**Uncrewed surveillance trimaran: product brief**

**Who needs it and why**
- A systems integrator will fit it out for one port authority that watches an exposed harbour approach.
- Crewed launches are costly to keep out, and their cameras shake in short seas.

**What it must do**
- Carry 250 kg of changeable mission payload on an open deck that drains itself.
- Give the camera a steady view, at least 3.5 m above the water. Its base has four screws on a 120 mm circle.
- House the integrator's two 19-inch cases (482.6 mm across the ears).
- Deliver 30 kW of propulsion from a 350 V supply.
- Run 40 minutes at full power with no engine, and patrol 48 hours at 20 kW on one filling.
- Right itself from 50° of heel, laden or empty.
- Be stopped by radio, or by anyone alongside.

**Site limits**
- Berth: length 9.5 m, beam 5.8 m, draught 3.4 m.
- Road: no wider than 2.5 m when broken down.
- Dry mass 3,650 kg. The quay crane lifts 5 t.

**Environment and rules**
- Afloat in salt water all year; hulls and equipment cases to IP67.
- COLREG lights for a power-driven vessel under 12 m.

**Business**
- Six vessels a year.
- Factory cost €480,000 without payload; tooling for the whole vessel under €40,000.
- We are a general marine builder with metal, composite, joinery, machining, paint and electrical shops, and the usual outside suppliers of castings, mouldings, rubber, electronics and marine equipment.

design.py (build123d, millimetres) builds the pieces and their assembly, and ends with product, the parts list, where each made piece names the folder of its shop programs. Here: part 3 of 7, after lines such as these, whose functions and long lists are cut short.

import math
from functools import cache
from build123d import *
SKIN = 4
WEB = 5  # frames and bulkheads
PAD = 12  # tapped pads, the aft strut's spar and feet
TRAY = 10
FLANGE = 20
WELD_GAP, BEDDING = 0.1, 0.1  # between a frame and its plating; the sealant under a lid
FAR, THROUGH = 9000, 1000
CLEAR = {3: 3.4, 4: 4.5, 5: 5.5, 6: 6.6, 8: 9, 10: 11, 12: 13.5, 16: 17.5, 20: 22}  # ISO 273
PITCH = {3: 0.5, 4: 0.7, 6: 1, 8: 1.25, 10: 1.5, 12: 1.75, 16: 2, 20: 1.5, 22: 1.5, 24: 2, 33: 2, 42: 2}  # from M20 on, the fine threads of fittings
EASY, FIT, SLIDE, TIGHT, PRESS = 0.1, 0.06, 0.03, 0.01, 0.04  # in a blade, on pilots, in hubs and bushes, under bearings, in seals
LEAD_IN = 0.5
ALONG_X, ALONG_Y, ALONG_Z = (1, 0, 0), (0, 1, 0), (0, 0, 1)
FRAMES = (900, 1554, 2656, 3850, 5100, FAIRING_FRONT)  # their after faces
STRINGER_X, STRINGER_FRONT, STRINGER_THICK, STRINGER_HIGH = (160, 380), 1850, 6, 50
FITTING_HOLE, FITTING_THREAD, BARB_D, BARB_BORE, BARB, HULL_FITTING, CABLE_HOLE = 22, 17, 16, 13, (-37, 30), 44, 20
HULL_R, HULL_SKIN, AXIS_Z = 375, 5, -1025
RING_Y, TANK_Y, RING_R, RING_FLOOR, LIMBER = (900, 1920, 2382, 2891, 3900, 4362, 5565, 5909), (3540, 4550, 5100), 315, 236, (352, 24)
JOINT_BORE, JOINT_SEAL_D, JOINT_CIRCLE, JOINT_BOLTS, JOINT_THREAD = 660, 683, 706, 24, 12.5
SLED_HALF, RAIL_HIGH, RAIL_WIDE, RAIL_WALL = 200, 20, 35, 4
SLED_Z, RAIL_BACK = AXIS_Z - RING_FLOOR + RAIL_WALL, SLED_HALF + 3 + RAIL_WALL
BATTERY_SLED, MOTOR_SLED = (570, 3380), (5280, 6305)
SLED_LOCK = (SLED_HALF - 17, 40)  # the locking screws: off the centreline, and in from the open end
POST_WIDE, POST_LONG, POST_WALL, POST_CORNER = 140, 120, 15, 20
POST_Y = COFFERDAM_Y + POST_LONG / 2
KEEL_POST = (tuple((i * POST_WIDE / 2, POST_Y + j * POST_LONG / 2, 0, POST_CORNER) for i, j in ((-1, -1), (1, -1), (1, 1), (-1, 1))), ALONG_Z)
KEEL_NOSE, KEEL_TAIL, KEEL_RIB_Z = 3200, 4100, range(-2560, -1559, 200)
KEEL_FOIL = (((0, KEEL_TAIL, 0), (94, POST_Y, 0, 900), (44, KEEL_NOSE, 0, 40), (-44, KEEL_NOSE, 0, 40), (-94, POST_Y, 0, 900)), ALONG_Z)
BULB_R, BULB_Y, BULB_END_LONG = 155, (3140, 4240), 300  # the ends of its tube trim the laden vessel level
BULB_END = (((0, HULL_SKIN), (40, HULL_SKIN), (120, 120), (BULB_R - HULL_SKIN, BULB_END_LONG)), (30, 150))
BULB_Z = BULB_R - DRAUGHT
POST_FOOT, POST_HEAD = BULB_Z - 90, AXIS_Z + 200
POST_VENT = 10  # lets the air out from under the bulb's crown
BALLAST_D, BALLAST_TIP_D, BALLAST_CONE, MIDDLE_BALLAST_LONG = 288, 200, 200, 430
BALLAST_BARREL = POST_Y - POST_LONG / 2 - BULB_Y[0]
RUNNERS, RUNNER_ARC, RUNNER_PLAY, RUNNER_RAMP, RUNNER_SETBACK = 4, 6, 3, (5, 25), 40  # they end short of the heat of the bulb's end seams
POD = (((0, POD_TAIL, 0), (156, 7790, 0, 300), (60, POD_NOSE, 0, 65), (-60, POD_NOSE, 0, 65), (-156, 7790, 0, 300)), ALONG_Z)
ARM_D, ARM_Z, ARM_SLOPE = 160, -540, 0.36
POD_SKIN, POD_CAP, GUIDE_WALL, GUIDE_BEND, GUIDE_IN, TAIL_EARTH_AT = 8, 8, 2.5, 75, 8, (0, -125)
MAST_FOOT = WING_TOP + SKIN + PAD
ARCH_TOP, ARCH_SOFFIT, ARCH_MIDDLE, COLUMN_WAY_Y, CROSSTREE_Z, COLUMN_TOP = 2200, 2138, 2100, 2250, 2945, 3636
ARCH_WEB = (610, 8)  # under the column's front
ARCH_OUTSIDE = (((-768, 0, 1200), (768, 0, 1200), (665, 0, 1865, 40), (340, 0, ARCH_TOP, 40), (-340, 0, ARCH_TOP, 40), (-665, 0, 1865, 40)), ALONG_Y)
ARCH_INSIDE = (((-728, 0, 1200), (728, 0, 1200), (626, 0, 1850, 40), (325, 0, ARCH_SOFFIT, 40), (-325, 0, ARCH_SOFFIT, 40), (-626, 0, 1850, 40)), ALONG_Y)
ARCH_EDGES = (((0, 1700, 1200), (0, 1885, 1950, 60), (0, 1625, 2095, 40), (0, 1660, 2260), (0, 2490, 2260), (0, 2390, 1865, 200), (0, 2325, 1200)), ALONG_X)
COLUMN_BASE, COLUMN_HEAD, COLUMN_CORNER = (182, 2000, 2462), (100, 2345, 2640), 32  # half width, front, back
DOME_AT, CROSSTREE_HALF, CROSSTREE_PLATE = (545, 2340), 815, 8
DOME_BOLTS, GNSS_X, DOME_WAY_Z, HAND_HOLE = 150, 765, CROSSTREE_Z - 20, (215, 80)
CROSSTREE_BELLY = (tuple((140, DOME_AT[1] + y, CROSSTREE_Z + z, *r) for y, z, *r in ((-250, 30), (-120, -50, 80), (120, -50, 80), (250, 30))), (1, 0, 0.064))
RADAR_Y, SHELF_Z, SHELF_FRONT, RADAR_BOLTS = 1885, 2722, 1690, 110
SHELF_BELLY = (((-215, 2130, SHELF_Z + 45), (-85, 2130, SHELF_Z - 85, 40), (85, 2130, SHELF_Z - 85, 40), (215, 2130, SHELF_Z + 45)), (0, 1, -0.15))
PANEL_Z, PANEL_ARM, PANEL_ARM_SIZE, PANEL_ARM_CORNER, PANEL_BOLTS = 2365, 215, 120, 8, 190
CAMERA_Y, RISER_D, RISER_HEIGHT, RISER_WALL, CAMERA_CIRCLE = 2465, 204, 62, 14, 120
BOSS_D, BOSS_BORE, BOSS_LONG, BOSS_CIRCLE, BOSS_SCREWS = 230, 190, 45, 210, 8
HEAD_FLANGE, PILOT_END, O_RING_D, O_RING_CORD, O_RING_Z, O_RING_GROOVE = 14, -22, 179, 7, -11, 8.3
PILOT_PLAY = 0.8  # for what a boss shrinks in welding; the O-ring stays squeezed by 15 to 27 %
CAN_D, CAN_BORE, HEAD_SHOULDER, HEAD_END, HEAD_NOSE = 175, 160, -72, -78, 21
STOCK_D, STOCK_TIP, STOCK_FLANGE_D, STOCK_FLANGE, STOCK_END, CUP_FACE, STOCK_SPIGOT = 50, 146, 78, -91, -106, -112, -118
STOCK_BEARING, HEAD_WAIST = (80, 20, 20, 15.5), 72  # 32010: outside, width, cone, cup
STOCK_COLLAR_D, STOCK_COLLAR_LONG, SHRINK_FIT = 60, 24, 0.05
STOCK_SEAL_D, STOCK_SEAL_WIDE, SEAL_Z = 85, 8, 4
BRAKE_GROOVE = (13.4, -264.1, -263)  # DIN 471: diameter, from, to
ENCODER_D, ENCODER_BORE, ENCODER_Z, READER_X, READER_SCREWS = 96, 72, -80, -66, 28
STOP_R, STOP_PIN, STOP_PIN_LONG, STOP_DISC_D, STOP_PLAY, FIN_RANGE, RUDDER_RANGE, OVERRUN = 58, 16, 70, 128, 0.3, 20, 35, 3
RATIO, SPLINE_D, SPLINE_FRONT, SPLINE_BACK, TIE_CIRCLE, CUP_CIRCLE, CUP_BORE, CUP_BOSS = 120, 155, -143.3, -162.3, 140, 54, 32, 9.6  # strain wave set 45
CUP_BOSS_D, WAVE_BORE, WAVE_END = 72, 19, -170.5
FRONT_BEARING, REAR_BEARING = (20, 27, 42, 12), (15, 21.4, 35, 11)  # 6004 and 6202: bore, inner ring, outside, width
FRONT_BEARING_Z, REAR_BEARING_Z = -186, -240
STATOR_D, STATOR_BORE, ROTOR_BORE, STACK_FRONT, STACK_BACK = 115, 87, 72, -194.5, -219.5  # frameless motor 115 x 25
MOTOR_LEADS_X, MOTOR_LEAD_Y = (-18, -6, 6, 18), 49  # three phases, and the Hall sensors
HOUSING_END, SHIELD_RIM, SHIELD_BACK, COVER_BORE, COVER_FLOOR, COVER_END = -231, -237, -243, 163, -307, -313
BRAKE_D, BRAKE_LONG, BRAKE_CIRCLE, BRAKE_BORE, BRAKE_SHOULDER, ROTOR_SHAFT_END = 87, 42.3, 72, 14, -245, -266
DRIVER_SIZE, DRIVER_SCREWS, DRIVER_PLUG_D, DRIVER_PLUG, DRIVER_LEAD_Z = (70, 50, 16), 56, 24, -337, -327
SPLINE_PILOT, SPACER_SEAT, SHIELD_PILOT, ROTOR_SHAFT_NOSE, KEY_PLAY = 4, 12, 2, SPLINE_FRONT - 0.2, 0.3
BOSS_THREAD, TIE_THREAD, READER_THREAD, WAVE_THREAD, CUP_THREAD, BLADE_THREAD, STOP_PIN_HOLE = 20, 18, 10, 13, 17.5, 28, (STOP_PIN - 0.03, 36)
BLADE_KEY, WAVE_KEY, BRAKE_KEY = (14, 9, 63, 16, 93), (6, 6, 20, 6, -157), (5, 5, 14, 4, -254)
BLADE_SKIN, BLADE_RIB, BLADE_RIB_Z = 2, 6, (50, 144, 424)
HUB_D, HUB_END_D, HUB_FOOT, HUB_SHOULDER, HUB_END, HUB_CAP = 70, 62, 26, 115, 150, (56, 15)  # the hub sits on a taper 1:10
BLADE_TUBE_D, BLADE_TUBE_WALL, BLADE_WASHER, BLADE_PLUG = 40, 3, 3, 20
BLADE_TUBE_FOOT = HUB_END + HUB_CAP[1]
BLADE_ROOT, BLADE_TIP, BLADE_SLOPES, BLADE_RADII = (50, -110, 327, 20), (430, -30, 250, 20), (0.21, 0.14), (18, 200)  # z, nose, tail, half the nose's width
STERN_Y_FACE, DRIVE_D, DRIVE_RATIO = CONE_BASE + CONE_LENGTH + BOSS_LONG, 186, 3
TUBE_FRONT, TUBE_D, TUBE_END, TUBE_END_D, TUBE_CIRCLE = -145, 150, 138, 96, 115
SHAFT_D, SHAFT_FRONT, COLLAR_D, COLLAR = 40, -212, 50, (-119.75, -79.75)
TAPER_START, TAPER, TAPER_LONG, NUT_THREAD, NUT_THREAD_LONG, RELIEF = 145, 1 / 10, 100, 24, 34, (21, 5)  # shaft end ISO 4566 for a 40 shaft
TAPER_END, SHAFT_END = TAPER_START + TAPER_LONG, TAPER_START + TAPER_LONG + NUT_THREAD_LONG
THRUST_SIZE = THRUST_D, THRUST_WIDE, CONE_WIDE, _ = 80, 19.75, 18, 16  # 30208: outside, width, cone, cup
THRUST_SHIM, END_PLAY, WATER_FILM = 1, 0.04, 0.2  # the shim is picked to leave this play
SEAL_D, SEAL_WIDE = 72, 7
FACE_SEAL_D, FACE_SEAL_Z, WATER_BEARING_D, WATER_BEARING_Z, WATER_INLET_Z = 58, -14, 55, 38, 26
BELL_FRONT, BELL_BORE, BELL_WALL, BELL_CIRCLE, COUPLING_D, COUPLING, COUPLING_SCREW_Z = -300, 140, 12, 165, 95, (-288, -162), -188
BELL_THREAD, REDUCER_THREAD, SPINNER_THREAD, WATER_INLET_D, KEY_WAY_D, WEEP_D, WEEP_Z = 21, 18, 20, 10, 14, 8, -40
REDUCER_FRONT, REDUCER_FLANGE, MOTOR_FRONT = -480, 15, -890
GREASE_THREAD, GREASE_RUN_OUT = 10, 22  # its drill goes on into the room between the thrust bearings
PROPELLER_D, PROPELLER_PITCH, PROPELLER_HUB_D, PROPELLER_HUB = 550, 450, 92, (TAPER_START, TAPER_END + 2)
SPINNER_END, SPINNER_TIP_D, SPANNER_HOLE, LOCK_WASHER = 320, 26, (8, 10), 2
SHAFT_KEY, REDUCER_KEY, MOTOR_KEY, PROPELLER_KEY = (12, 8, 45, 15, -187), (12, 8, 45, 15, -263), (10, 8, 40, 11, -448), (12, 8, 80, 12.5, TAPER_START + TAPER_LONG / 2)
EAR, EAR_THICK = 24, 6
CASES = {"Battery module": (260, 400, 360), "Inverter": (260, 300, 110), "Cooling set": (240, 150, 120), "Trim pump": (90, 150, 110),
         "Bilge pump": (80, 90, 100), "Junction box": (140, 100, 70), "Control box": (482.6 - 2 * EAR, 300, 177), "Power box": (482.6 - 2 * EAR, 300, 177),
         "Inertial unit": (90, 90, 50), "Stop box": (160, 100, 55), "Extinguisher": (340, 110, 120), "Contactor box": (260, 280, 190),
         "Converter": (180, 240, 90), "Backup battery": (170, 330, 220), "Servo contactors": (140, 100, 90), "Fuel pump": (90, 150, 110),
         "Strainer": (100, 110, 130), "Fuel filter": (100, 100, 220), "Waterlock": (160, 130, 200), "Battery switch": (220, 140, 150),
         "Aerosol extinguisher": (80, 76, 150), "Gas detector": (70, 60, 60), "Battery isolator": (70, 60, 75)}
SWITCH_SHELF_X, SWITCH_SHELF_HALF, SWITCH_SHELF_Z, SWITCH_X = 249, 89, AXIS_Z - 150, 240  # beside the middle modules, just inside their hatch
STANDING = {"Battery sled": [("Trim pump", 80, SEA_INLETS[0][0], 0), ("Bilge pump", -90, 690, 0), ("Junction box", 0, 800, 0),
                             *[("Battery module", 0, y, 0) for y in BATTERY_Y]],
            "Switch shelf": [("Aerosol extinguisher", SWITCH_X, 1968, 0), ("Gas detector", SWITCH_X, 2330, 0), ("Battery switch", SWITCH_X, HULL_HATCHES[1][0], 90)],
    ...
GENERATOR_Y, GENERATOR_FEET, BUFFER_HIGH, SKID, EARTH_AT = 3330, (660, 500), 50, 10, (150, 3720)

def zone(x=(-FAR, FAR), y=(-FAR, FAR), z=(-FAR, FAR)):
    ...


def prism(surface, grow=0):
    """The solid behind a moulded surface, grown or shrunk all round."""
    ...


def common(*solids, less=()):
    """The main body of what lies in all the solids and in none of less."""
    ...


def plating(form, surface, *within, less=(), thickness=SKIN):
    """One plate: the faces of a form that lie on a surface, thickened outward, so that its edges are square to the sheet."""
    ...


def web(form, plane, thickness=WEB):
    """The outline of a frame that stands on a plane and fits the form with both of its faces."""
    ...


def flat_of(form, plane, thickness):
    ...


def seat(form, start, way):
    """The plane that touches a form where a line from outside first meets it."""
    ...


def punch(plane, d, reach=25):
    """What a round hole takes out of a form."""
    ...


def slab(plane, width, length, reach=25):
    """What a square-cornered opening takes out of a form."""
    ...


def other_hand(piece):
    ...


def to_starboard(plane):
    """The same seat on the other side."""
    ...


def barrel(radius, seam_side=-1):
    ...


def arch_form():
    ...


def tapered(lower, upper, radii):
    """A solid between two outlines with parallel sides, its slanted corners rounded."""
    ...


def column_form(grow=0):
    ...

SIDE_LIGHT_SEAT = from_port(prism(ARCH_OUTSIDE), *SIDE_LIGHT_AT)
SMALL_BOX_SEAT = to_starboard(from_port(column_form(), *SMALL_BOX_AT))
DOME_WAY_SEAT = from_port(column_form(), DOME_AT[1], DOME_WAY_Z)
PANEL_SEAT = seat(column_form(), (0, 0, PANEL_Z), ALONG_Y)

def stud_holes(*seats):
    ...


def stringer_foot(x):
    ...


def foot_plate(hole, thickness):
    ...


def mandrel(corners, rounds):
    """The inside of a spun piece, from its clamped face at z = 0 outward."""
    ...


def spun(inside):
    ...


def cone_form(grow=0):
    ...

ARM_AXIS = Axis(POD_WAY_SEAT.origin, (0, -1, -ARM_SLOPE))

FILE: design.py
def make_rudder_arm():
    """A rolled tube, coped to the cone and the pod; its lower half is cut back, because square edges dip there."""
    inside = Solid.make_cylinder(ARM_D / 2 - HULL_SKIN, 1400, Plane(ARM_AXIS.position, x_dir=(0, -ARM_SLOPE, 1), z_dir=ARM_AXIS.direction).offset(-200))
    cone, pod = cone_form(WELD_GAP), common(prism(POD, POD_SKIN + WELD_GAP), zone(z=(AXIS_Z, 0)))
    foot = seat(cone, ARM_AXIS.position, ARM_AXIS.direction).origin
    leaning = [cone.rotate(Axis(foot, ALONG_X), 2), pod.rotate(Axis(ARM_AXIS.position, ALONG_X), -1.5)]
    seam = slab(Plane(ARM_AXIS.position, x_dir=ALONG_X, z_dir=(0, -ARM_SLOPE, 1)).offset(ARM_D / 2), 1, FAR)
    return plating(inside, inside, less=[cone, pod, *leaning, seam], thickness=HULL_SKIN)


RAIL_LOCK_PLACE = Pos(RAIL_BACK - SLED_LOCK[0], SLED_LOCK[1], RAIL_HIGH / 2)


def rail(ends):
    """A channel that opens toward +x, drawn from the sled's open end."""
    with BuildPart() as channel:
        with BuildSketch(Plane.XZ):
            Rectangle(RAIL_WIDE, RAIL_HIGH, align=(Align.MIN, Align.CENTER))
            with Locations((RAIL_WALL, 0)):
                Rectangle(RAIL_WIDE, RAIL_HIGH - 2 * RAIL_WALL, align=(Align.MIN, Align.CENTER), mode=Mode.SUBTRACT)
        extrude(amount=ends[0] - ends[1])
        with Locations(RAIL_LOCK_PLACE):
            Hole(CLEAR[8] / 2)
    return channel.part


def make_battery_rail():
    return rail(BATTERY_SLED)


def make_motor_rail():
    return rail(MOTOR_SLED)


# ---------------------------------------------------------------- Keel

BULB_END_SEATS = [Plane((0, y - way * BULB_END_LONG, BULB_Z), x_dir=ALONG_X, z_dir=(0, way, 0)) for y, way in zip(BULB_Y, (1, -1))]
POST_FACES = [Plane((0, POST_Y + way * POST_LONG / 2, BULB_Z), x_dir=ALONG_Z, z_dir=(0, way, 0)) for way in (-1, 1)]
POST_VENT_PLACES = [face.location * Pos(BULB_R - HULL_SKIN - POST_VENT / 2, 0) for face in POST_FACES]
BALLAST_SEATS, MIDDLE_BALLAST_SEAT = [POST_FACES[0], POST_FACES[1].offset(MIDDLE_BALLAST_LONG)], POST_FACES[1]


@cache
def bulb(radius):
    return Solid.make_cylinder(radius, FAR, Plane((0, 0, BULB_Z), x_dir=(0, 0, -1), z_dir=ALONG_Y))


@cache
def post_room():
    return common(prism(KEEL_POST, EASY / 2), zone(z=(BULB_Z, AXIS_Z)))


@cache
def make_keel_post():
    with BuildPart() as post:
        with BuildSketch(Plane((0, POST_Y, POST_FOOT))):
            RectangleRounded(POST_WIDE, POST_LONG, POST_CORNER)
            RectangleRounded(POST_WIDE - 2 * POST_WALL, POST_LONG - 2 * POST_WALL, POST_CORNER - POST_WALL, mode=Mode.SUBTRACT)
        extrude(amount=POST_HEAD - POST_FOOT)
        with Locations(POST_VENT_PLACES):
            Hole(POST_VENT / 2, POST_WALL + 1)
    return post.part


def make_keel_rib():
    return flat_of(common(prism(KEEL_FOIL, -WELD_GAP), zone(y=(0, KEEL_TAIL - 30)), less=[prism(KEEL_POST, WELD_GAP)]), Plane.XY, SKIN)


def make_keel_skin():
    form = common(prism(KEEL_FOIL), zone(z=(BULB_Z, AXIS_Z)), less=[barrel(HULL_R + WELD_GAP), bulb(BULB_R + WELD_GAP)])
    return plating(form, prism(KEEL_FOIL), less=[zone(x=(-0.5, 0.5), y=(KEEL_TAIL - 50, FAR))], thickness=HULL_SKIN)


def make_bulb_shell():
    inside, seam = bulb(BULB_R - HULL_SKIN), zone(x=(-0.5, 0.5), z=(-FAR, BULB_Z))
    return plating(inside, inside, zone(y=BULB_Y), less=[seam, post_room()], thickness=HULL_SKIN)


def make_bulb_end():
    return spun(mandrel(*BULB_END))


def lead_casting(length, *cone):
    """Slides into the bulb's tube with its face at z = 0 first. Its runners straddle the tube's seam, and leave the resin a way all round."""
    over_runners = 2 * (BULB_R - HULL_SKIN) - RUNNER_PLAY
    runner = stepped(RUNNER_RAMP[0], (BALLAST_D, over_runners, RUNNER_RAMP[1]), (over_runners, length - RUNNER_SETBACK))
    with BuildPart() as casting:
        revolve(stepped(0, (BALLAST_D, length), *cone), Axis.Z)
        with PolarLocations(0, RUNNERS, (360 / RUNNERS - RUNNER_ARC) / 2):
            add(Solid.revolve(runner, RUNNER_ARC, Axis.Z))
    return casting.part


@cache
def make_ballast():
    return lead_casting(BALLAST_BARREL, (BALLAST_D, BALLAST_TIP_D, BALLAST_BARREL + BALLAST_CONE))


@cache
def make_middle_ballast():
    return lead_casting(MIDDLE_BALLAST_LONG)


@cache
def make_bulb_fill():
    """Beds the lead. It is poured down the post with the bulb level, until it stands at the post's vents."""
    corners, rounds = BULB_END
    length = BULB_Y[1] - BULB_Y[0] + 2 * BULB_END_LONG
    nose = [(max(r - BEDDING, 0), z + BEDDING) for r, z in corners]
    post = make_keel_post()
    castings = [*[plane.location * make_ballast() for plane in BALLAST_SEATS], MIDDLE_BALLAST_SEAT.location * make_middle_ballast()]
    with BuildPart() as resin:
        with BuildSketch(Plane(BULB_END_SEATS[0].origin)):
            with BuildLine():
                outline = FilletPolyline(nose + [(r, length - z) for r, z in nose[::-1]], radius=[*rounds, POST_CORNER, POST_CORNER, *rounds[::-1]])
                Line(outline @ 0, outline @ 1)
            make_face()
        revolve(axis=Axis(BULB_END_SEATS[0].origin, ALONG_Y))
        add([post, *castings], mode=Mode.SUBTRACT)
    return resin.part


# ---------------------------------------------------------------- Mast


def make_mast_foot():
    with BuildPart() as foot:
        with Locations((0, 0, MAST_FOOT - PAD)):
            add(foot_plate(CLEAR[12], PAD))
    return foot.part


def make_arch_outer_skin():
    return plating(arch_form(), prism(ARCH_OUTSIDE),
                   less=[punch(Plane((0, COLUMN_WAY_Y, ARCH_TOP)), 140), *stud_holes(SIDE_LIGHT_SEAT, to_starboard(SIDE_LIGHT_SEAT))])


def make_arch_inner_skin():
    return plating(arch_form(), prism(ARCH_INSIDE), zone(z=(MAST_FOOT + 0.65, FAR)))


def make_arch_front():
    return plating(arch_form(), prism(ARCH_EDGES), zone(y=(0, ARCH_MIDDLE)))


def make_arch_back():
    return plating(arch_form(), prism(ARCH_EDGES), zone(y=(ARCH_MIDDLE, FAR), z=(MAST_FOOT + 0.45, FAR)))


def make_arch_web():
    with BuildPart() as plate:
        Box(*ARCH_WEB, ARCH_TOP - ARCH_SOFFIT - 2 * WELD_GAP)
    return plate.part


def column_half(*seats):
    ways = [punch(PANEL_SEAT, 50), punch(seat(column_form(), (0, 0, SHELF_Z - 32), ALONG_Y), 36), punch(DOME_WAY_SEAT, CABLE_HOLE)]
    heel = zone(y=(COLUMN_BASE[2] - 2 * COLUMN_CORNER, FAR), z=(0, ARCH_TOP + SKIN + 0.5))  # the back leans out, and its square edge dips
    return plating(column_form(), column_form(), zone(x=(0, FAR), z=(ARCH_TOP + SKIN, COLUMN_TOP - 1)), less=[heel, *ways, *stud_holes(*seats)])


def make_column_port():
    return column_half()


def make_column_starboard():
    return other_hand(column_half(to_starboard(SMALL_BOX_SEAT)))


def make_column_cap():
    plane = Plane.XY.offset(COLUMN_TOP)
    with BuildPart() as cap:
        with BuildSketch(plane):
            add(web(column_form(SKIN), plane, 1))
            with Locations((0, CAMERA_Y)):
                Circle(30, mode=Mode.SUBTRACT)
        extrude(amount=PAD)
    return cap.part


def make_crosstree():
    plane = Plane.XY.offset(CROSSTREE_Z)
    with BuildPart() as plate:
        with BuildSketch(plane) as outline:
            with Locations((0, DOME_AT[1])):
                Polygon(*[(sx * x, y) for sx in (1, -1) for x, y in ((175, -212), (CROSSTREE_HALF, -138), (CROSSTREE_HALF, 138), (175, 250))[::sx]], align=None)
            fillet(outline.vertices(), 40)
            add(web(column_form(SKIN + WELD_GAP), plane, 0.1), mode=Mode.SUBTRACT)
            add(web(column_form(SKIN + WELD_GAP), plane.offset(CROSSTREE_PLATE), 0.1), mode=Mode.SUBTRACT)
            with Locations((DOME_AT[0], DOME_AT[1]), (-DOME_AT[0], DOME_AT[1])):
                Circle(15, mode=Mode.SUBTRACT)
                with GridLocations(DOME_BOLTS, DOME_BOLTS, 2, 2):
                    Circle(CLEAR[8] / 2, mode=Mode.SUBTRACT)
            with Locations((GNSS_X, DOME_AT[1]), (-GNSS_X, DOME_AT[1])):
                Circle(8 / 2, mode=Mode.SUBTRACT)  # M8
        extrude(amount=CROSSTREE_PLATE)
    return plate.part


def make_crosstree_belly():
    access = [punch(Plane(Vector(*DOME_AT, CROSSTREE_Z) + place.position), 20, 80) for place in GridLocations(DOME_BOLTS, DOME_BOLTS, 2, 2)]
    access.append(punch(Plane((HAND_HOLE[0], DOME_AT[1], CROSSTREE_Z)), HAND_HOLE[1], 80))  # for the dome's cable and its grommet
    return plating(prism(CROSSTREE_BELLY), prism(CROSSTREE_BELLY), zone(x=(0, CROSSTREE_HALF - 15), z=(0, CROSSTREE_Z)),
                   less=[column_form(SKIN + 1), zone(x=(-FAR, 148)), *access])


def make_radar_shelf():
    plane = Plane.XY.offset(SHELF_Z)
    back = seat(column_form(SKIN), (0, 0, SHELF_Z), ALONG_Y).origin.Y - WELD_GAP
    with BuildPart() as plate:
        with BuildSketch(plane) as outline:
            Polygon((-115, SHELF_FRONT), (115, SHELF_FRONT), (180, RADAR_Y), (180, back), (-180, back), (-180, RADAR_Y), align=None)
            fillet(outline.vertices(), 25)
            with Locations((0, RADAR_Y)):
                Circle(15, mode=Mode.SUBTRACT)
                with GridLocations(RADAR_BOLTS, RADAR_BOLTS, 2, 2):
                    Circle(CLEAR[8] / 2, mode=Mode.SUBTRACT)
        extrude(amount=CROSSTREE_PLATE)
    return plate.part


def make_shelf_belly():
    access = [punch(Plane(Vector(0, RADAR_Y, SHELF_Z) + place.position), 20, 120) for place in GridLocations(RADAR_BOLTS, RADAR_BOLTS, 2, 2)]
    ahead_of_column = slab(PANEL_SEAT.offset(SKIN + 0.8 + 1000), 2000, 2000, 1000)
    return plating(prism(SHELF_BELLY), prism(SHELF_BELLY), zone(y=(SHELF_FRONT + 10, FAR), z=(0, SHELF_Z)), ahead_of_column, less=access)


def make_panel_arm():
    with BuildPart() as tube:
        with BuildSketch():
            RectangleRounded(PANEL_ARM_SIZE, PANEL_ARM_SIZE, PANEL_ARM_CORNER)
            RectangleRounded(PANEL_ARM_SIZE - 2 * SKIN, PANEL_ARM_SIZE - 2 * SKIN, PANEL_ARM_CORNER - SKIN, mode=Mode.SUBTRACT)
        extrude(amount=PANEL_ARM)
    return tube.part


def make_panel_plate():
    with BuildPart() as plate:
        with BuildSketch():
            RectangleRounded(PANEL_BOLTS + 40, PANEL_BOLTS + 40, 20)
            Circle(25, mode=Mode.SUBTRACT)
            with GridLocations(PANEL_BOLTS, PANEL_BOLTS, 2, 2):
                Circle(CLEAR[8] / 2, mode=Mode.SUBTRACT)
        extrude(amount=CROSSTREE_PLATE)
    return plate.part


# ---------------------------------------------------------------- Round work and standard parts


def stepped(start, *steps):
    """The half section of a round body that begins at z = start: each step is (diameter, end) or (first diameter, last diameter, end)."""
    points = [(0, 0, start)]
    for *diameters, end in steps:
        points += [(diameters[0] / 2, 0, points[-1][2]), (diameters[-1] / 2, 0, end)]
    return Face(Wire.make_polygon(dict.fromkeys([*points, (0, 0, points[-1][2])])))


def rims(part, *spots):
    """The round edges at (diameter, z)."""
    return [edge for edge in part.edges().filter_by(GeomType.CIRCLE) if any(abs(2 * edge.radius - d) < 0.2 and abs(edge.arc_center.Z - z) < 0.01
                                                                            for d, z in spots)]


def blind_hole(d, depth, tapped=False, run_out=3):
    """What a drill, or a drill and a tap, take out below z = 0; run_out: in pitches."""
    drill = round(d - PITCH[d] + 0.01, 1) if tapped else d
    floor = -depth - run_out * PITCH[d] if tapped else -depth
    return Solid.revolve(stepped(0, *[(d, -depth)] * tapped, (drill, floor), (drill, 0, floor - 0.3 * drill)), 360, Axis.Z)


def circle_of(diameter, count, z, start=0, upside_down=False):
    """Places on a bolt circle."""
    return [Rot(0, 0, start + 360 * k / count) * Pos(diameter / 2, 0, z) * Rot(180 * upside_down, 0, 0) for k in range(count)]


def radial(radius, z, turn=0):
    """A place on a round body, with its z pointing away from the axis."""
    return Rot(0, 0, turn) * Pos(radius, 0, z) * Rot(0, 90, 0)


def key_place(size):
    return radial(size[3], size[4])


@cache
def key(size, higher=0):
    width, height, length = size[:3]
    with BuildPart() as part:
        with BuildSketch():
            SlotOverall(length, width)
        extrude(amount=height + higher)
    return part.part


def keyseat(size):
    return key_place(size) * key(size, 10)


def keyway(size):
    """What a key needs of its hub."""
    return zone((0, size[3] + size[1] + KEY_PLAY), (-size[0] / 2, size[0] / 2))


@cache
def ring(bore, outside, start, end):
    with BuildPart() as part:
        revolve(stepped(start, (outside, end)), Axis.Z)
        Hole(bore / 2, THROUGH)
    return part.part


@cache
def socket_screw(d, length):
    """ISO 4762"""
    head, across = {3: (5.5, 2.5), 4: (7, 3), 6: (10, 5), 8: (13, 6), 10: (16, 8), 12: (18, 10), 16: (24, 14)}[d]
    with BuildPart() as screw:
        revolve(stepped(-length, (d, 0), (head, d)), Axis.Z)
        with BuildSketch(Plane.XY.offset(d)):
            RegularPolygon(across / 2, 6, major_radius=False)
        extrude(amount=-0.55 * d, mode=Mode.SUBTRACT)
    return screw.part


@cache
def button_screw(d, length):
    """ISO 7380"""
    head, height, across = {6: (10.5, 3.3, 4), 8: (14, 4.4, 5)}[d]
    with BuildPart() as screw:
        revolve(stepped(-length, (d, 0), (head, 0.15 * height), (head, 0.8 * head, 0.65 * height), (0.8 * head, 0.48 * head, height)), Axis.Z)
        with BuildSketch(Plane.XY.offset(height)):
            RegularPolygon(across / 2, 6, major_radius=False)
        extrude(amount=-0.6 * height, mode=Mode.SUBTRACT)
    return screw.part


@cache
def set_screw(d, length):
    """ISO 4026"""
    with BuildPart() as screw:
        revolve(stepped(-length, (d - 1.2, d, 0.6 - length), (d, 0)), Axis.Z)
        with BuildSketch():
            RegularPolygon(d / 4, 6, major_radius=False)
        extrude(amount=-0.4 * d, mode=Mode.SUBTRACT)
    return screw.part


def hexagon_bolt(d, length, threaded, across, height):
    """ISO 4014"""
    with BuildPart() as bolt:
        with BuildSketch():
            RegularPolygon(across / 2, 6, major_radius=False)
        extrude(amount=height)
        revolve(stepped(-length, (d, threaded - length), (d - SLIDE, 0)), Axis.Z)
    return bolt.part


def nut(d, across, height):
    """ISO 4032"""
    with BuildPart() as part:
        with BuildSketch():
            RegularPolygon(across / 2, 6, major_radius=False)
            Circle(d / 2, mode=Mode.SUBTRACT)
        extrude(amount=height)
    return part.part


def make_spar_nut():
    """ISO 7040 M20"""
    with BuildPart() as part:
        add(nut(20, 30, 18))
        revolve(stepped(18, (28.2, 22), (28.2, 24, 24)), Axis.Z)
        Hole(20 / 2, THROUGH)
    return part.part


def dowel(d, length):
    """ISO 8734"""
    with BuildPart() as pin:
        revolve(stepped(0, (0.8 * d, d, d / 10), (d, length - d / 10), (d, 0.8 * d, length)), Axis.Z)
    return pin.part


def inner_ring(bearing):
    return ring(bearing[0], bearing[1], 0, bearing[3])


def outer_ring(bearing):
    return ring(bearing[1] + 0.1, bearing[2], 0, bearing[3])


def taper_cone(bearing, bore):
    """The inner ring and the rollers of a tapered bearing; its back lies on z = 0."""
    outside, _, cone, _ = bearing
    with BuildPart() as part:
        revolve(stepped(0, (0.7 * outside + 2, 3), (outside - 7, outside - 14, cone)), Axis.Z)
        Hole(bore / 2, THROUGH)
    return part.part


def taper_cup(bearing):
    outside, width, cone, cup = bearing
    with BuildPart() as part:
        revolve(stepped(width - cup, (outside, width)), Axis.Z)
        revolve(stepped(3, (outside - 7 + FIT, outside - 14 + FIT, cone), (outside - 14 + FIT, width + 1)), Axis.Z, mode=Mode.SUBTRACT)
    return part.part


def make_lip_seal():
    return ring(SHAFT_D, SEAL_D, 0, SEAL_WIDE)


def make_stock_seal():
    return ring(STOCK_COLLAR_D, STOCK_SEAL_D, 0, STOCK_SEAL_WIDE)


def make_o_ring():
    with BuildPart() as part:
        Torus((O_RING_D + O_RING_CORD) / 2, O_RING_CORD / 2)
    return part.part


# ---------------------------------------------------------------- Fin and rudder actuators

PILOT_D = BOSS_BORE - PILOT_PLAY
PILOT = ((PILOT_D, O_RING_Z - O_RING_GROOVE / 2), (O_RING_D, O_RING_Z + O_RING_GROOVE / 2), (PILOT_D, 0), (BOSS_D, HEAD_FLANGE))
BOSS_SCREW_PLACES = circle_of(BOSS_CIRCLE, BOSS_SCREWS, HEAD_FLANGE, 180 / BOSS_SCREWS)
JOINT_THREAD_PLACES = circle_of(JOINT_CIRCLE, JOINT_BOLTS, FLANGE, 180 / JOINT_BOLTS)
BOSS_THREAD_PLACES = circle_of(BOSS_CIRCLE, BOSS_SCREWS, 0, 180 / BOSS_SCREWS)
TIE_PLACES, TIE_THREAD_PLACES = (circle_of(TIE_CIRCLE, 6, z, 30, True) for z in (SHIELD_BACK, HEAD_END))
MOTOR_LEAD_PLACES = [Pos(x, MOTOR_LEAD_Y, SHIELD_BACK) * Rot(180, 0, 0) for x in MOTOR_LEADS_X]
STOCK_BEARING_PLACES = [Pos(0, 0, ENCODER_Z), Rot(180, 0, 0)]  # back to back
INNER_CUP_BACK, OUTER_CUP_BACK = ENCODER_Z + STOCK_BEARING[1], -STOCK_BEARING[1]
STOCK_SEAL_PLACES = [Pos(0, 0, SEAL_Z), Pos(0, 0, SEAL_Z + STOCK_SEAL_WIDE)]
READER_PLACES = [Pos(READER_X, side * READER_SCREWS / 2, HEAD_END) * Rot(180, 0, 0) for side in (1, -1)]
CUP_SCREW_PLACES, CUP_THREAD_PLACES = (circle_of(CUP_CIRCLE, 8, z, 22.5, True) for z in (CUP_FACE - CUP_BOSS, STOCK_END))
BRAKE_SCREW_PLACES = circle_of(BRAKE_CIRCLE, 3, SHIELD_BACK - BRAKE_LONG, 0, True)
COVER_SCREW_PLACES = circle_of(TIE_CIRCLE, 3, COVER_END, 0, True)
DRIVER_SCREW_PLACES = circle_of(DRIVER_SCREWS, 2, COVER_END, 0, True)
BLADE_THREAD_PLACE = Pos(0, 0, STOCK_TIP)
STOP_PIN_PLACE = Pos(STOP_R, 0, HEAD_END) * Rot(180, 0, 0)


def through_stack(z):
    """The holes for the six tie screws, and one for the encoder's lead."""
    return circle_of(TIE_CIRCLE, 6, z, 30, True) + circle_of(TIE_CIRCLE, 1, z, 180, True)


def stop_disc(travel):
    """Clamped between stock and cup; the ends of its notch meet the pin."""
    turn = travel + OVERRUN
    with BuildLine() as way:
        CenterArc((0, 0), STOP_R, -turn, 2 * turn)
    with BuildPart() as disc:
        with BuildSketch(Plane.XY.offset(CUP_FACE)):
            Circle(STOP_DISC_D / 2)
            Circle(CUP_BORE / 2 + STOP_PLAY, mode=Mode.SUBTRACT)
            SlotArc(way.edge(), STOP_PIN + 2 * STOP_PLAY, mode=Mode.SUBTRACT)
        extrude(amount=STOCK_END - CUP_FACE)
        with Locations(CUP_THREAD_PLACES):
            Hole(CLEAR[12] / 2)
    return disc.part


def make_fin_stop():
    return stop_disc(FIN_RANGE)


def make_rudder_stop():
    return stop_disc(RUDDER_RANGE)


def make_boss():
    """Takes an actuator or the stern drive."""
    with BuildPart() as boss:
        revolve(stepped(-BOSS_LONG, (BOSS_D, 0)), Axis.Z)
        Hole(BOSS_BORE / 2, THROUGH)
        chamfer(rims(boss, (BOSS_BORE, 0)), 3 * LEAD_IN)
        with Locations(BOSS_THREAD_PLACES):
            add(blind_hole(8, BOSS_THREAD, True), mode=Mode.SUBTRACT)
    return boss.part


def make_bearing_head():
    with BuildPart() as head:
        revolve(stepped(HEAD_END, (CAN_BORE - FIT, HEAD_SHOULDER), (CAN_D, PILOT_END), *PILOT, (STOCK_SEAL_D + 20, HEAD_NOSE)), Axis.Z)
        revolve(stepped(HEAD_END, (STOCK_BEARING[0], INNER_CUP_BACK), (HEAD_WAIST, OUTER_CUP_BACK), (STOCK_BEARING[0], SEAL_Z), (STOCK_SEAL_D, HEAD_NOSE)), Axis.Z,
                mode=Mode.SUBTRACT)
        chamfer(rims(head, (CAN_BORE, HEAD_END), (PILOT_D, PILOT_END), (STOCK_BEARING[0], HEAD_END), (STOCK_BEARING[0], SEAL_Z), (STOCK_SEAL_D, HEAD_NOSE)), LEAD_IN)
        chamfer(rims(head, (BOSS_D, HEAD_FLANGE)), 2)
        with Locations(BOSS_SCREW_PLACES):
            Hole(CLEAR[8] / 2)
        with Locations(TIE_THREAD_PLACES):
            add(blind_hole(8, TIE_THREAD, True), mode=Mode.SUBTRACT)
        with Locations(READER_PLACES):
            add(blind_hole(3, READER_THREAD, True), mode=Mode.SUBTRACT)
        with Locations(STOP_PIN_PLACE):
            add(blind_hole(*STOP_PIN_HOLE), mode=Mode.SUBTRACT)
    return head.part


def on_stock(z):
    """The diameter of its taper."""
    return STOCK_D - TIGHT - TAPER * (z - HUB_FOOT)


def make_stock():
    with BuildPart() as stock:
        revolve(stepped(STOCK_SPIGOT, (CUP_BORE - SLIDE, STOCK_END), (STOCK_FLANGE_D, STOCK_FLANGE), (ENCODER_BORE + PRESS, ENCODER_Z),
                        (STOCK_D + 2 * TIGHT, INNER_CUP_BACK), (STOCK_D + 2 * TIGHT, STOCK_D - TIGHT, INNER_CUP_BACK + 2), (STOCK_D - TIGHT, HUB_FOOT),
                        (on_stock(HUB_FOOT), on_stock(STOCK_TIP), STOCK_TIP)), Axis.Z)
        chamfer(rims(stock, (CUP_BORE, STOCK_SPIGOT)), LEAD_IN)
        chamfer(rims(stock, (on_stock(STOCK_TIP), STOCK_TIP)), 2 * LEAD_IN)
        with Locations(CUP_THREAD_PLACES):
            add(blind_hole(12, CUP_THREAD, True, run_out=2), mode=Mode.SUBTRACT)
        with Locations(BLADE_THREAD_PLACE):
            add(blind_hole(16, BLADE_THREAD, True), mode=Mode.SUBTRACT)
        add(keyseat(BLADE_KEY), mode=Mode.SUBTRACT)
    return stock.part


def make_stock_collar():
    """Shrunk on with retaining compound while a press holds the bearings free of play; the seals run on it."""
    bore = STOCK_D - TIGHT - SHRINK_FIT
    with BuildPart() as collar:
        add(ring(bore, STOCK_COLLAR_D, 0, STOCK_COLLAR_LONG))
        chamfer(rims(collar, (bore, 0)), LEAD_IN)
        chamfer(rims(collar, (STOCK_COLLAR_D, STOCK_COLLAR_LONG)), 3 * LEAD_IN)
    return collar.part


def make_spacer():
    """Holds the circular spline off the bearing head, round the cup and the encoder."""
    with BuildPart() as spacer:
        revolve(stepped(SPLINE_FRONT - SPLINE_PILOT, (CAN_D, HEAD_SHOULDER)), Axis.Z)
        revolve(stepped(SPLINE_FRONT - SPLINE_PILOT, (SPLINE_D, SPLINE_FRONT), (122, SPLINE_FRONT + SPACER_SEAT), (CAN_BORE, HEAD_SHOULDER)), Axis.Z,
                mode=Mode.SUBTRACT)
        chamfer(rims(spacer, (SPLINE_D, SPLINE_FRONT - SPLINE_PILOT), (CAN_BORE, HEAD_SHOULDER)), LEAD_IN)
        with Locations(through_stack(SPLINE_FRONT)):
            Hole(CLEAR[8] / 2, THROUGH)
    return spacer.part


def make_motor_housing():
    bearing_front = FRONT_BEARING_Z + FRONT_BEARING[3]
    with BuildPart() as housing:
        revolve(stepped(HOUSING_END, (CAN_D, SPLINE_BACK + SPLINE_PILOT)), Axis.Z)
        revolve(stepped(HOUSING_END, (STATOR_D + 0.05, STACK_FRONT), (STATOR_D - 3.5, FRONT_BEARING_Z), (FRONT_BEARING[2] + 0.02, bearing_front),
                        (36, WAVE_END - 1), (118, SPLINE_BACK), (SPLINE_D, SPLINE_BACK + SPLINE_PILOT)), Axis.Z, mode=Mode.SUBTRACT)
        chamfer(rims(housing, (STATOR_D, HOUSING_END), (FRONT_BEARING[2], FRONT_BEARING_Z), (SPLINE_D, SPLINE_BACK + SPLINE_PILOT)), LEAD_IN)
        with Locations(through_stack(SPLINE_FRONT)):
            Hole(CLEAR[8] / 2, THROUGH)
    return housing.part


def make_rotor_shaft():
    groove_d, groove_from, groove_to = BRAKE_GROOVE
    with BuildPart() as shaft:
        revolve(stepped(ROTOR_SHAFT_END, (BRAKE_BORE - SLIDE, groove_from), (groove_d, groove_to), (BRAKE_BORE - SLIDE, BRAKE_SHOULDER),
                        (REAR_BEARING[0] + TIGHT, REAR_BEARING_Z + REAR_BEARING[3]), (20, STACK_BACK - 2.5), (ROTOR_BORE + 4, STACK_BACK),
                        (ROTOR_BORE - SLIDE, STACK_FRONT), (26, FRONT_BEARING_Z), (FRONT_BEARING[0] + TIGHT, WAVE_END), (WAVE_BORE - SLIDE, ROTOR_SHAFT_NOSE)),
                Axis.Z)
        chamfer(rims(shaft, (BRAKE_BORE, ROTOR_SHAFT_END), (ROTOR_BORE, STACK_FRONT), (WAVE_BORE, ROTOR_SHAFT_NOSE)), LEAD_IN)
        with Locations((0, 0, ROTOR_SHAFT_NOSE)):
            add(blind_hole(6, WAVE_THREAD, True), mode=Mode.SUBTRACT)
        add([keyseat(WAVE_KEY), keyseat(BRAKE_KEY)], mode=Mode.SUBTRACT)
    return shaft.part


def make_end_shield():
    spigot = HOUSING_END + SHIELD_PILOT
    with BuildPart() as shield:
        revolve(stepped(SHIELD_BACK, (COVER_BORE - FIT, SHIELD_RIM), (CAN_D, HOUSING_END), (STATOR_D, spigot)), Axis.Z)
        revolve(stepped(SHIELD_BACK, (30, REAR_BEARING_Z - 0.1), (REAR_BEARING[2], spigot)), Axis.Z, mode=Mode.SUBTRACT)
        chamfer(rims(shield, (COVER_BORE, SHIELD_BACK), (STATOR_D, spigot), (REAR_BEARING[2], spigot)), LEAD_IN)
        with Locations(through_stack(SHIELD_BACK)):
            Hole(CLEAR[8] / 2, THROUGH)
        with Locations(MOTOR_LEAD_PLACES):
            Hole(CLEAR[6] / 2, THROUGH)
        with Locations(BRAKE_SCREW_PLACES):
            Hole(4 / 2, THROUGH)  # M4
        with Locations(COVER_SCREW_PLACES):
            Hole(6 / 2, THROUGH)  # M6
    return shield.part


def make_driver_cover():
    with BuildPart() as cover:
        revolve(stepped(COVER_END, (CAN_D, SHIELD_RIM)), Axis.Z)
        revolve(stepped(COVER_END, (25, COVER_FLOOR), (COVER_BORE, SHIELD_RIM)), Axis.Z, mode=Mode.SUBTRACT)
        chamfer(rims(cover, (COVER_BORE, SHIELD_RIM)), LEAD_IN)
        chamfer(rims(cover, (CAN_D, COVER_END)), 2)
        with Locations(COVER_SCREW_PLACES):
            Hole(CLEAR[6] / 2)
        with Locations(DRIVER_SCREW_PLACES):
            Hole(CLEAR[4] / 2)
    return cover.part


def circlip(groove, outside):
    """DIN 471"""
    with BuildPart() as clip:
        with BuildSketch(Plane.XY.offset(groove[2])):
            Circle(outside / 2)
            Circle(groove[0] / 2, mode=Mode.SUBTRACT)
            Rectangle(outside, 3, align=(Align.MIN, Align.CENTER), mode=Mode.SUBTRACT)
        extrude(amount=groove[1] - groove[2] + 0.1)
    return clip.part


def make_encoder_ring():
    return ring(ENCODER_BORE, ENCODER_D, STOCK_FLANGE, ENCODER_Z - 1)


def make_encoder_reader():
    with BuildPart() as reader:
        with Locations((-ENCODER_D / 2 - 0.3, 0, HEAD_END)):
            Box(25, 35, 12, align=(Align.MAX, Align.CENTER, Align.MAX))
        with Locations(READER_PLACES):
            Hole(CLEAR[3] / 2)
    return reader.part


def make_circular_spline():
    with BuildPart() as spline:
        add(ring(114.4, SPLINE_D - SLIDE, SPLINE_BACK, SPLINE_FRONT))
        with Locations(circle_of(TIE_CIRCLE, 12, SPLINE_FRONT)):
            Hole(CLEAR[8] / 2)
    return spline.part


def make_flexspline():
    with BuildPart() as cup:
        revolve(stepped(SPLINE_BACK, (114.2, SPLINE_FRONT), (113.4, CUP_FACE - 4), (CUP_BOSS_D, CUP_FACE)), Axis.Z)
        revolve(stepped(SPLINE_BACK, (112, CUP_FACE - 5)), Axis.Z, mode=Mode.SUBTRACT)
        revolve(stepped(CUP_FACE - CUP_BOSS, (CUP_BOSS_D, CUP_FACE)), Axis.Z)
        Hole(CUP_BORE / 2, THROUGH)
        with Locations(CUP_SCREW_PLACES):
            Hole(CLEAR[12] / 2)
    return cup.part


def make_wave_generator():
    with BuildPart() as wave:
        revolve(stepped(WAVE_END, (41.9, SPLINE_BACK), (111.9, SPLINE_FRONT)), Axis.Z)
        Hole(WAVE_BORE / 2, THROUGH)
        add(keyway(WAVE_KEY), mode=Mode.SUBTRACT)
    return wave.part


def make_stator():
    with BuildPart() as stator:
        revolve(stepped(STACK_BACK - 6.5, (STATOR_D - 5.6, STACK_BACK), (STATOR_D, STACK_FRONT), (STATOR_D - 5.6, STACK_FRONT + 6.5)), Axis.Z)
        Hole(STATOR_BORE / 2, THROUGH)
    return stator.part

def make_brake():
    with BuildPart() as brake:
        add(ring(24.2, BRAKE_D, SHIELD_BACK - BRAKE_LONG, SHIELD_BACK))
        with Locations(BRAKE_SCREW_PLACES):
            Hole(CLEAR[4] / 2)
    return brake.part


def make_brake_hub():
    with BuildPart() as hub:
        add(ring(BRAKE_BORE, 24, BRAKE_GROOVE[2], BRAKE_SHOULDER))
        add(keyway(BRAKE_KEY), mode=Mode.SUBTRACT)
    return hub.part


def make_servo_driver():
    """Its socket for the angled plug of supply and bus stands out through the cover."""
    with BuildPart() as driver:
        with Locations((0, 0, COVER_FLOOR)):
            Box(*DRIVER_SIZE, align=(Align.CENTER, Align.CENTER, Align.MIN))
        revolve(stepped(DRIVER_PLUG, (DRIVER_PLUG_D, COVER_FLOOR)), Axis.Z)
        with Locations(circle_of(DRIVER_SCREWS, 2, COVER_FLOOR)):
            Hole(4 / 2, 9)
    return driver.part


@cache
def blade_form(grow=0):
    """The inside of a blade's skin, run out a little beyond root and tip."""
    fore, aft = BLADE_SLOPES
    ends = []
    for share in (-0.05, 1.05):
        z, nose, tail, half = (a + (b - a) * share for a, b in zip(BLADE_ROOT, BLADE_TIP))
        nose, tail, half = nose - grow, tail + grow / aft, half + grow * (1 - fore)
        shoulder = (aft * tail + fore * nose - half) / (fore + aft)
        side = [(shoulder, aft * (tail - shoulder), z), (nose, half, z)]
        ends.append([(tail, 0, z), *side, *[(x, -y, z) for x, y, z in side[::-1]]])
    nose_r, shoulder_r = (radius + grow for radius in BLADE_RADII)
    return tapered(*ends, [0, shoulder_r, nose_r, nose_r, shoulder_r])


def make_blade_skin():
    seam = zone(x=(BLADE_TIP[2] - 50, FAR), y=(-0.5, 0.5))
    return plating(blade_form(), blade_form(), zone(z=(BLADE_ROOT[0], BLADE_TIP[0])), less=[seam], thickness=BLADE_SKIN)


def blade_rib(number):
    plane = Plane.XY.offset(BLADE_RIB_Z[number - 1])
    with BuildPart() as rib:
        with BuildSketch(plane) as outline:
            add(web(blade_form(-WELD_GAP), plane, BLADE_RIB))
            split(bisect_by=Plane.YZ.offset(outline.sketch_local.bounding_box().max.X - 20), keep=Keep.BOTTOM)
            Circle((HUB_D, HUB_END_D, BLADE_TUBE_D)[number - 1] / 2 + WELD_GAP, mode=Mode.SUBTRACT)
        extrude(amount=BLADE_RIB)
    return rib.part


def make_blade_root_rib():
    return blade_rib(1)


def make_blade_middle_rib():
    return blade_rib(2)


def make_blade_tip_rib():
    return blade_rib(3)


def make_blade_hub():
    """It is bedded on the stock in insulating paste."""
    with BuildPart() as hub:
        revolve(stepped(HUB_FOOT, (HUB_D, HUB_SHOULDER), (HUB_D, HUB_END_D, HUB_SHOULDER + 15), (HUB_END_D, HUB_END)), Axis.Z)
        revolve(stepped(HUB_FOOT, (on_stock(HUB_FOOT), on_stock(HUB_END), HUB_END)), Axis.Z, mode=Mode.SUBTRACT)
        chamfer(rims(hub, (STOCK_D, HUB_FOOT), (HUB_END_D, HUB_END)), LEAD_IN)
        add(keyway(BLADE_KEY), mode=Mode.SUBTRACT)
    return hub.part


def make_hub_cap():
    """The blade's screw bears on it, and draws the hub onto the taper."""
    return ring(CLEAR[16], HUB_CAP[0], HUB_END, BLADE_TUBE_FOOT)


def make_blade_tube():
    """The blade's spar, and the way to its screw."""
    return ring(BLADE_TUBE_D - 2 * BLADE_TUBE_WALL, BLADE_TUBE_D, BLADE_TUBE_FOOT, BLADE_TIP[0])


def make_blade_plug():
    with BuildPart() as plug:
        revolve(stepped(BLADE_TIP[0] - BLADE_PLUG, (BLADE_TUBE_D - 2 * BLADE_TUBE_WALL + 2 * PRESS, BLADE_TIP[0]), (BLADE_TUBE_D, BLADE_TUBE_D - 6, BLADE_TIP[0] + 3)), Axis.Z)
    return plug.part


# ---------------------------------------------------------------- Stern drive

THRUST_BACK, THRUST_FRONT = COLLAR[1] + THRUST_WIDE, COLLAR[0] - THRUST_WIDE
BELL_SPIGOT = THRUST_FRONT - THRUST_SHIM - END_PLAY
THRUST_PLACES = [Pos(0, 0, COLLAR[1]), Pos(0, 0, COLLAR[0]) * Rot(180, 0, 0)]
BELL_SCREW_PLACES = circle_of(TUBE_CIRCLE, 6, TUBE_FRONT - BELL_WALL, 0, True)
REDUCER_SCREW_PLACES = circle_of(BELL_CIRCLE, 6, BELL_FRONT - REDUCER_FLANGE, 0, True)
BELL_THREAD_PLACES, REDUCER_THREAD_PLACES = circle_of(TUBE_CIRCLE, 6, TUBE_FRONT, 0, True), circle_of(BELL_CIRCLE, 6, BELL_FRONT, 0, True)
KEY_WAY_PLACE, WEEP_PLACE = radial(DRIVE_D / 2, COUPLING_SCREW_Z, 90), radial(TUBE_D / 2, WEEP_Z, 180)
MOTOR_SCREW_PLACES = circle_of(BELL_CIRCLE, 6, REDUCER_FRONT + REDUCER_FLANGE, 30)
GREASE_PLACE = radial(TUBE_D / 2, sum(COLLAR) / 2)
GREASE_SEAL_PLACES = [Pos(0, 0, THRUST_BACK), Pos(0, 0, TUBE_FRONT - BELL_WALL)]  # the forward one lets spent grease out
TAPER_ANGLE = math.degrees(math.atan(TAPER / 2))
PROPELLER_KEY_PLACE = key_place(PROPELLER_KEY) * Rot(0, -TAPER_ANGLE, 0)  # parallel to the taper
NUT_THREAD_PLACE = Pos(0, 0, PROPELLER_HUB[1]) * Rot(180, 0, 0)
SPANNER_PLACES = [radial(PROPELLER_HUB_D / 2, PROPELLER_HUB[1] + 9, turn) for turn in (0, 180)]


def on_taper(z):
    return SHAFT_D - SLIDE - TAPER * (z - PROPELLER_HUB[0])


def make_stern_tube():
    with BuildPart() as tube:
        revolve(stepped(TUBE_FRONT, (TUBE_D, PILOT_END), *PILOT, (185, TUBE_END_D, TUBE_END)), Axis.Z)
        revolve(stepped(TUBE_FRONT, (THRUST_D, THRUST_BACK), (SEAL_D, THRUST_BACK + SEAL_WIDE), (68, FACE_SEAL_Z), (FACE_SEAL_D, 0), (50, WATER_BEARING_Z),
                        (WATER_BEARING_D, TUBE_END)), Axis.Z, mode=Mode.SUBTRACT)
        chamfer(rims(tube, (THRUST_D, TUBE_FRONT), (SEAL_D, THRUST_BACK), (FACE_SEAL_D, FACE_SEAL_Z), (PILOT_D, PILOT_END), (WATER_BEARING_D, TUBE_END)), LEAD_IN)
        chamfer(rims(tube, (BOSS_D, HEAD_FLANGE)), 2)
        with Locations(BOSS_SCREW_PLACES):
            Hole(CLEAR[8] / 2)
        with Locations(BELL_THREAD_PLACES):
            add(blind_hole(8, BELL_THREAD, True), mode=Mode.SUBTRACT)
        with Locations(radial(0, WATER_INLET_Z, 90)):
            Hole(WATER_INLET_D / 2)  # the sea's way to the outer bearing
        with Locations(WEEP_PLACE):
            Hole(WEEP_D / 2, TUBE_D / 2)  # what passes the face seal drips into the bilge
        with Locations(GREASE_PLACE):
            add(blind_hole(8, GREASE_THREAD, True, run_out=GREASE_RUN_OUT), mode=Mode.SUBTRACT)
    return tube.part


def make_propeller_shaft():
    plain, seat_d = SHAFT_D - SLIDE, SHAFT_D + 2 * TIGHT
    with BuildPart() as shaft:
        revolve(stepped(SHAFT_FRONT, (plain, COLLAR[0] - CONE_WIDE - 2), (plain, seat_d, COLLAR[0] - CONE_WIDE), (seat_d, COLLAR[0]), (COLLAR_D, COLLAR[1]),
                        (seat_d, COLLAR[1] + CONE_WIDE), (seat_d, plain, COLLAR[1] + CONE_WIDE + 2), (plain, PROPELLER_HUB[0]),
                        (plain, on_taper(TAPER_END), TAPER_END), (RELIEF[0], TAPER_END + RELIEF[1]), (NUT_THREAD, SHAFT_END)), Axis.Z)
        chamfer(rims(shaft, (SHAFT_D, SHAFT_FRONT), (NUT_THREAD, SHAFT_END)), 2 * LEAD_IN)
        with Locations((0, 0, SHAFT_END)):
            add(blind_hole(8, SPINNER_THREAD, True), mode=Mode.SUBTRACT)
        add([keyseat(SHAFT_KEY), PROPELLER_KEY_PLACE * key(PROPELLER_KEY, 10)], mode=Mode.SUBTRACT)
    return shaft.part


def make_bell_housing():
    with BuildPart() as bell:
        revolve(stepped(BELL_FRONT, (DRIVE_D, TUBE_FRONT), (THRUST_D - FIT, BELL_SPIGOT)), Axis.Z)
        revolve(stepped(BELL_FRONT, (BELL_BORE, TUBE_FRONT - BELL_WALL), (SEAL_D, TUBE_FRONT - BELL_WALL + SEAL_WIDE), (66, THRUST_FRONT)), Axis.Z,
                mode=Mode.SUBTRACT)
        chamfer(rims(bell, (BELL_BORE, BELL_FRONT), (SEAL_D, TUBE_FRONT - BELL_WALL), (THRUST_D, BELL_SPIGOT)), LEAD_IN)
        with Locations(BELL_SCREW_PLACES):
            Hole(CLEAR[8] / 2)
        with Locations(REDUCER_THREAD_PLACES):
            add(blind_hole(8, REDUCER_THREAD, True), mode=Mode.SUBTRACT)
        with Locations(KEY_WAY_PLACE):
            Hole(KEY_WAY_D / 2, 40)  # for the key of the coupling's screw
    return bell.part


def spinner_blank():
    shoulder = (PROPELLER_HUB_D, PROPELLER_HUB[1] + 26)
    with BuildPart() as cone:
        revolve(stepped(PROPELLER_HUB[1], shoulder, (PROPELLER_HUB_D, SPINNER_TIP_D, SPINNER_END)), Axis.Z)
        fillet(rims(cone, shoulder), 35)
    return cone.part


def make_spinner():
    """The propeller's nut. A screw of another pitch locks it to the shaft."""
    with BuildPart() as cone:
        add(spinner_blank())
        with Locations(NUT_THREAD_PLACE):
            add(blind_hole(NUT_THREAD, NUT_THREAD_LONG + 2, True), mode=Mode.SUBTRACT)
        with Locations(SPANNER_PLACES):
            add(blind_hole(*SPANNER_HOLE), mode=Mode.SUBTRACT)
        Hole(CLEAR[8] / 2, THROUGH)
    return cone.part


def make_coupling():
    middle = sum(COUPLING) / 2
    with BuildPart() as coupling:
        revolve(stepped(COUPLING[0], (75, middle - 33), (COUPLING_D, middle + 33), (75, COUPLING[1])), Axis.Z)
        Hole(SHAFT_D / 2, THROUGH)
        add(keyway(SHAFT_KEY), mode=Mode.SUBTRACT)
        with Locations(radial(COUPLING_D / 2, COUPLING_SCREW_Z, 90)):
            Hole(8 / 2, 32)
    return coupling.part


def make_reducer_case():
    with BuildPart() as case:
        revolve(stepped(REDUCER_FRONT, (DRIVE_D, REDUCER_FRONT + REDUCER_FLANGE), (142, BELL_FRONT - REDUCER_FLANGE), (DRIVE_D, BELL_FRONT),
                        (BELL_BORE - FIT, BELL_FRONT + 5)), Axis.Z)
        revolve(stepped(REDUCER_FRONT, (110, REDUCER_FRONT + 5), (70, -400), (110, BELL_FRONT - 10), (SHAFT_D + FIT, BELL_FRONT + 5)), Axis.Z,
                mode=Mode.SUBTRACT)
        with Locations(REDUCER_SCREW_PLACES + MOTOR_SCREW_PLACES):
            Hole(CLEAR[8] / 2, REDUCER_FLANGE)
    return case.part


def make_reducer_carrier():
    with BuildPart() as carrier:
        revolve(stepped(-399.9, (110 - FIT, BELL_FRONT - 10.1), (SHAFT_D - SLIDE, COUPLING[0] + 50)), Axis.Z)
        add(keyseat(REDUCER_KEY), mode=Mode.SUBTRACT)
    return carrier.part


def make_reducer_sun():
    with BuildPart() as sun:
        add(ring(32, 70 - FIT, REDUCER_FRONT + 4.1, -400.1))
        add(keyway(MOTOR_KEY), mode=Mode.SUBTRACT)
    return sun.part


def make_drive_motor():
    with BuildPart() as motor:
        revolve(stepped(MOTOR_FRONT, (DRIVE_D, REDUCER_FRONT), (110 - FIT, REDUCER_FRONT + 4)), Axis.Z)
        revolve(stepped(MOTOR_FRONT + 20, (32 + FIT, MOTOR_FRONT + 70), (110, REDUCER_FRONT - 50), (32 + FIT, REDUCER_FRONT + 4)), Axis.Z, mode=Mode.SUBTRACT)
        with Locations(circle_of(BELL_CIRCLE, 6, REDUCER_FRONT, 30)):
            Hole(8 / 2, 18)
    return motor.part


def make_drive_rotor():
    with BuildPart() as rotor:
        revolve(stepped(MOTOR_FRONT + 22, (32 - SLIDE, MOTOR_FRONT + 70.1), (108.5, REDUCER_FRONT - 50.1), (32 - SLIDE, REDUCER_FRONT + 58)), Axis.Z)
        add(keyseat(MOTOR_KEY), mode=Mode.SUBTRACT)
    return rotor.part


def make_propeller():
    """Three blades, right-handed."""
    with BuildPart() as blade:
        for share, chord, thick in ((0.1, 100, 26), (0.35, 165, 18), (0.65, 205, 12), (0.88, 150, 7), (0.995, 40, 3)):
            radius = share * PROPELLER_D / 2
            with BuildSketch(Plane.YZ.offset(radius).shift_origin((radius, 0, sum(PROPELLER_HUB) / 2))):
                Ellipse(chord / 2, thick / 2, rotation=min(55, math.degrees(math.atan(PROPELLER_PITCH / math.tau / radius))))
        loft()
    with BuildPart() as propeller:
        revolve(stepped(PROPELLER_HUB[0], (PROPELLER_HUB_D, PROPELLER_HUB[1])), Axis.Z)
        with PolarLocations(0, 3, start_angle=60):
            add(blade.part)
        revolve(stepped(PROPELLER_HUB[0], (on_taper(PROPELLER_HUB[0]), on_taper(PROPELLER_HUB[1]), PROPELLER_HUB[1])), Axis.Z, mode=Mode.SUBTRACT)
        add(slab(Plane(PROPELLER_KEY_PLACE), 2 * TAPER_LONG, PROPELLER_KEY[0], PROPELLER_KEY[1] + KEY_PLAY), mode=Mode.SUBTRACT)
    return propeller.part


# ---------------------------------------------------------------- Trays and machinery

UPPER_TRAY_Z, LOWER_TRAY_Z = (stringer_foot(x) + STRINGER_HIGH for x in STRINGER_X[::-1])
TRAYS = {"Battery sled": (SLED_HALF, BATTERY_SLED, SLED_Z, TRAY), "Motor sled": (SLED_HALF, MOTOR_SLED, SLED_Z, TRAY),  # half width, ends, underside, thickness
         "Electronics tray": (460, (FRAMES[1], FRAMES[2] - 30), UPPER_TRAY_Z, TRAY), "Generator bed": (460, (FRAMES[2] + 2, FRAMES[3] - 10), UPPER_TRAY_Z, PAD),
         "Power tray": (280, (4030, 4920), LOWER_TRAY_Z, TRAY), "Switch shelf": (SWITCH_SHELF_HALF, (RING_Y[1], RING_Y[2] - WEB), SWITCH_SHELF_Z, TRAY)}
UNITS = [(tray, name, Pos(x, y, sum(TRAYS[tray][2:])) * Rot(0, 0, turn)) for tray, units in STANDING.items() for name, x, y, turn in units]
BED_TOP = UPPER_TRAY_Z + PAD
EARTH_PLACE = Pos(*EARTH_AT, BED_TOP)
BUFFER_PLACES = [Pos(0, GENERATOR_Y, BED_TOP) * place for place in GridLocations(*GENERATOR_FEET, 2, 2)]
LOCK_PLACES = [Pos(side * SLED_LOCK[0], y, SLED_Z - RAIL_WALL) * Rot(180, 0, 0) for y in (BATTERY_SLED[0] + SLED_LOCK[1], MOTOR_SLED[1] - SLED_LOCK[1])
               for side in (1, -1)]


def ear_holes(name):
    """Four under a large case, two under a small one."""
    width, length, _ = CASES[name]
    return [Pos(side * (width + EAR) / 2, y, EAR_THICK) for side in (1, -1) for y in ((20 - length / 2, length / 2 - 20) if length > 200 else (0,))]


def places_of(name):
    return [place for _, unit, place in UNITS if unit == name]
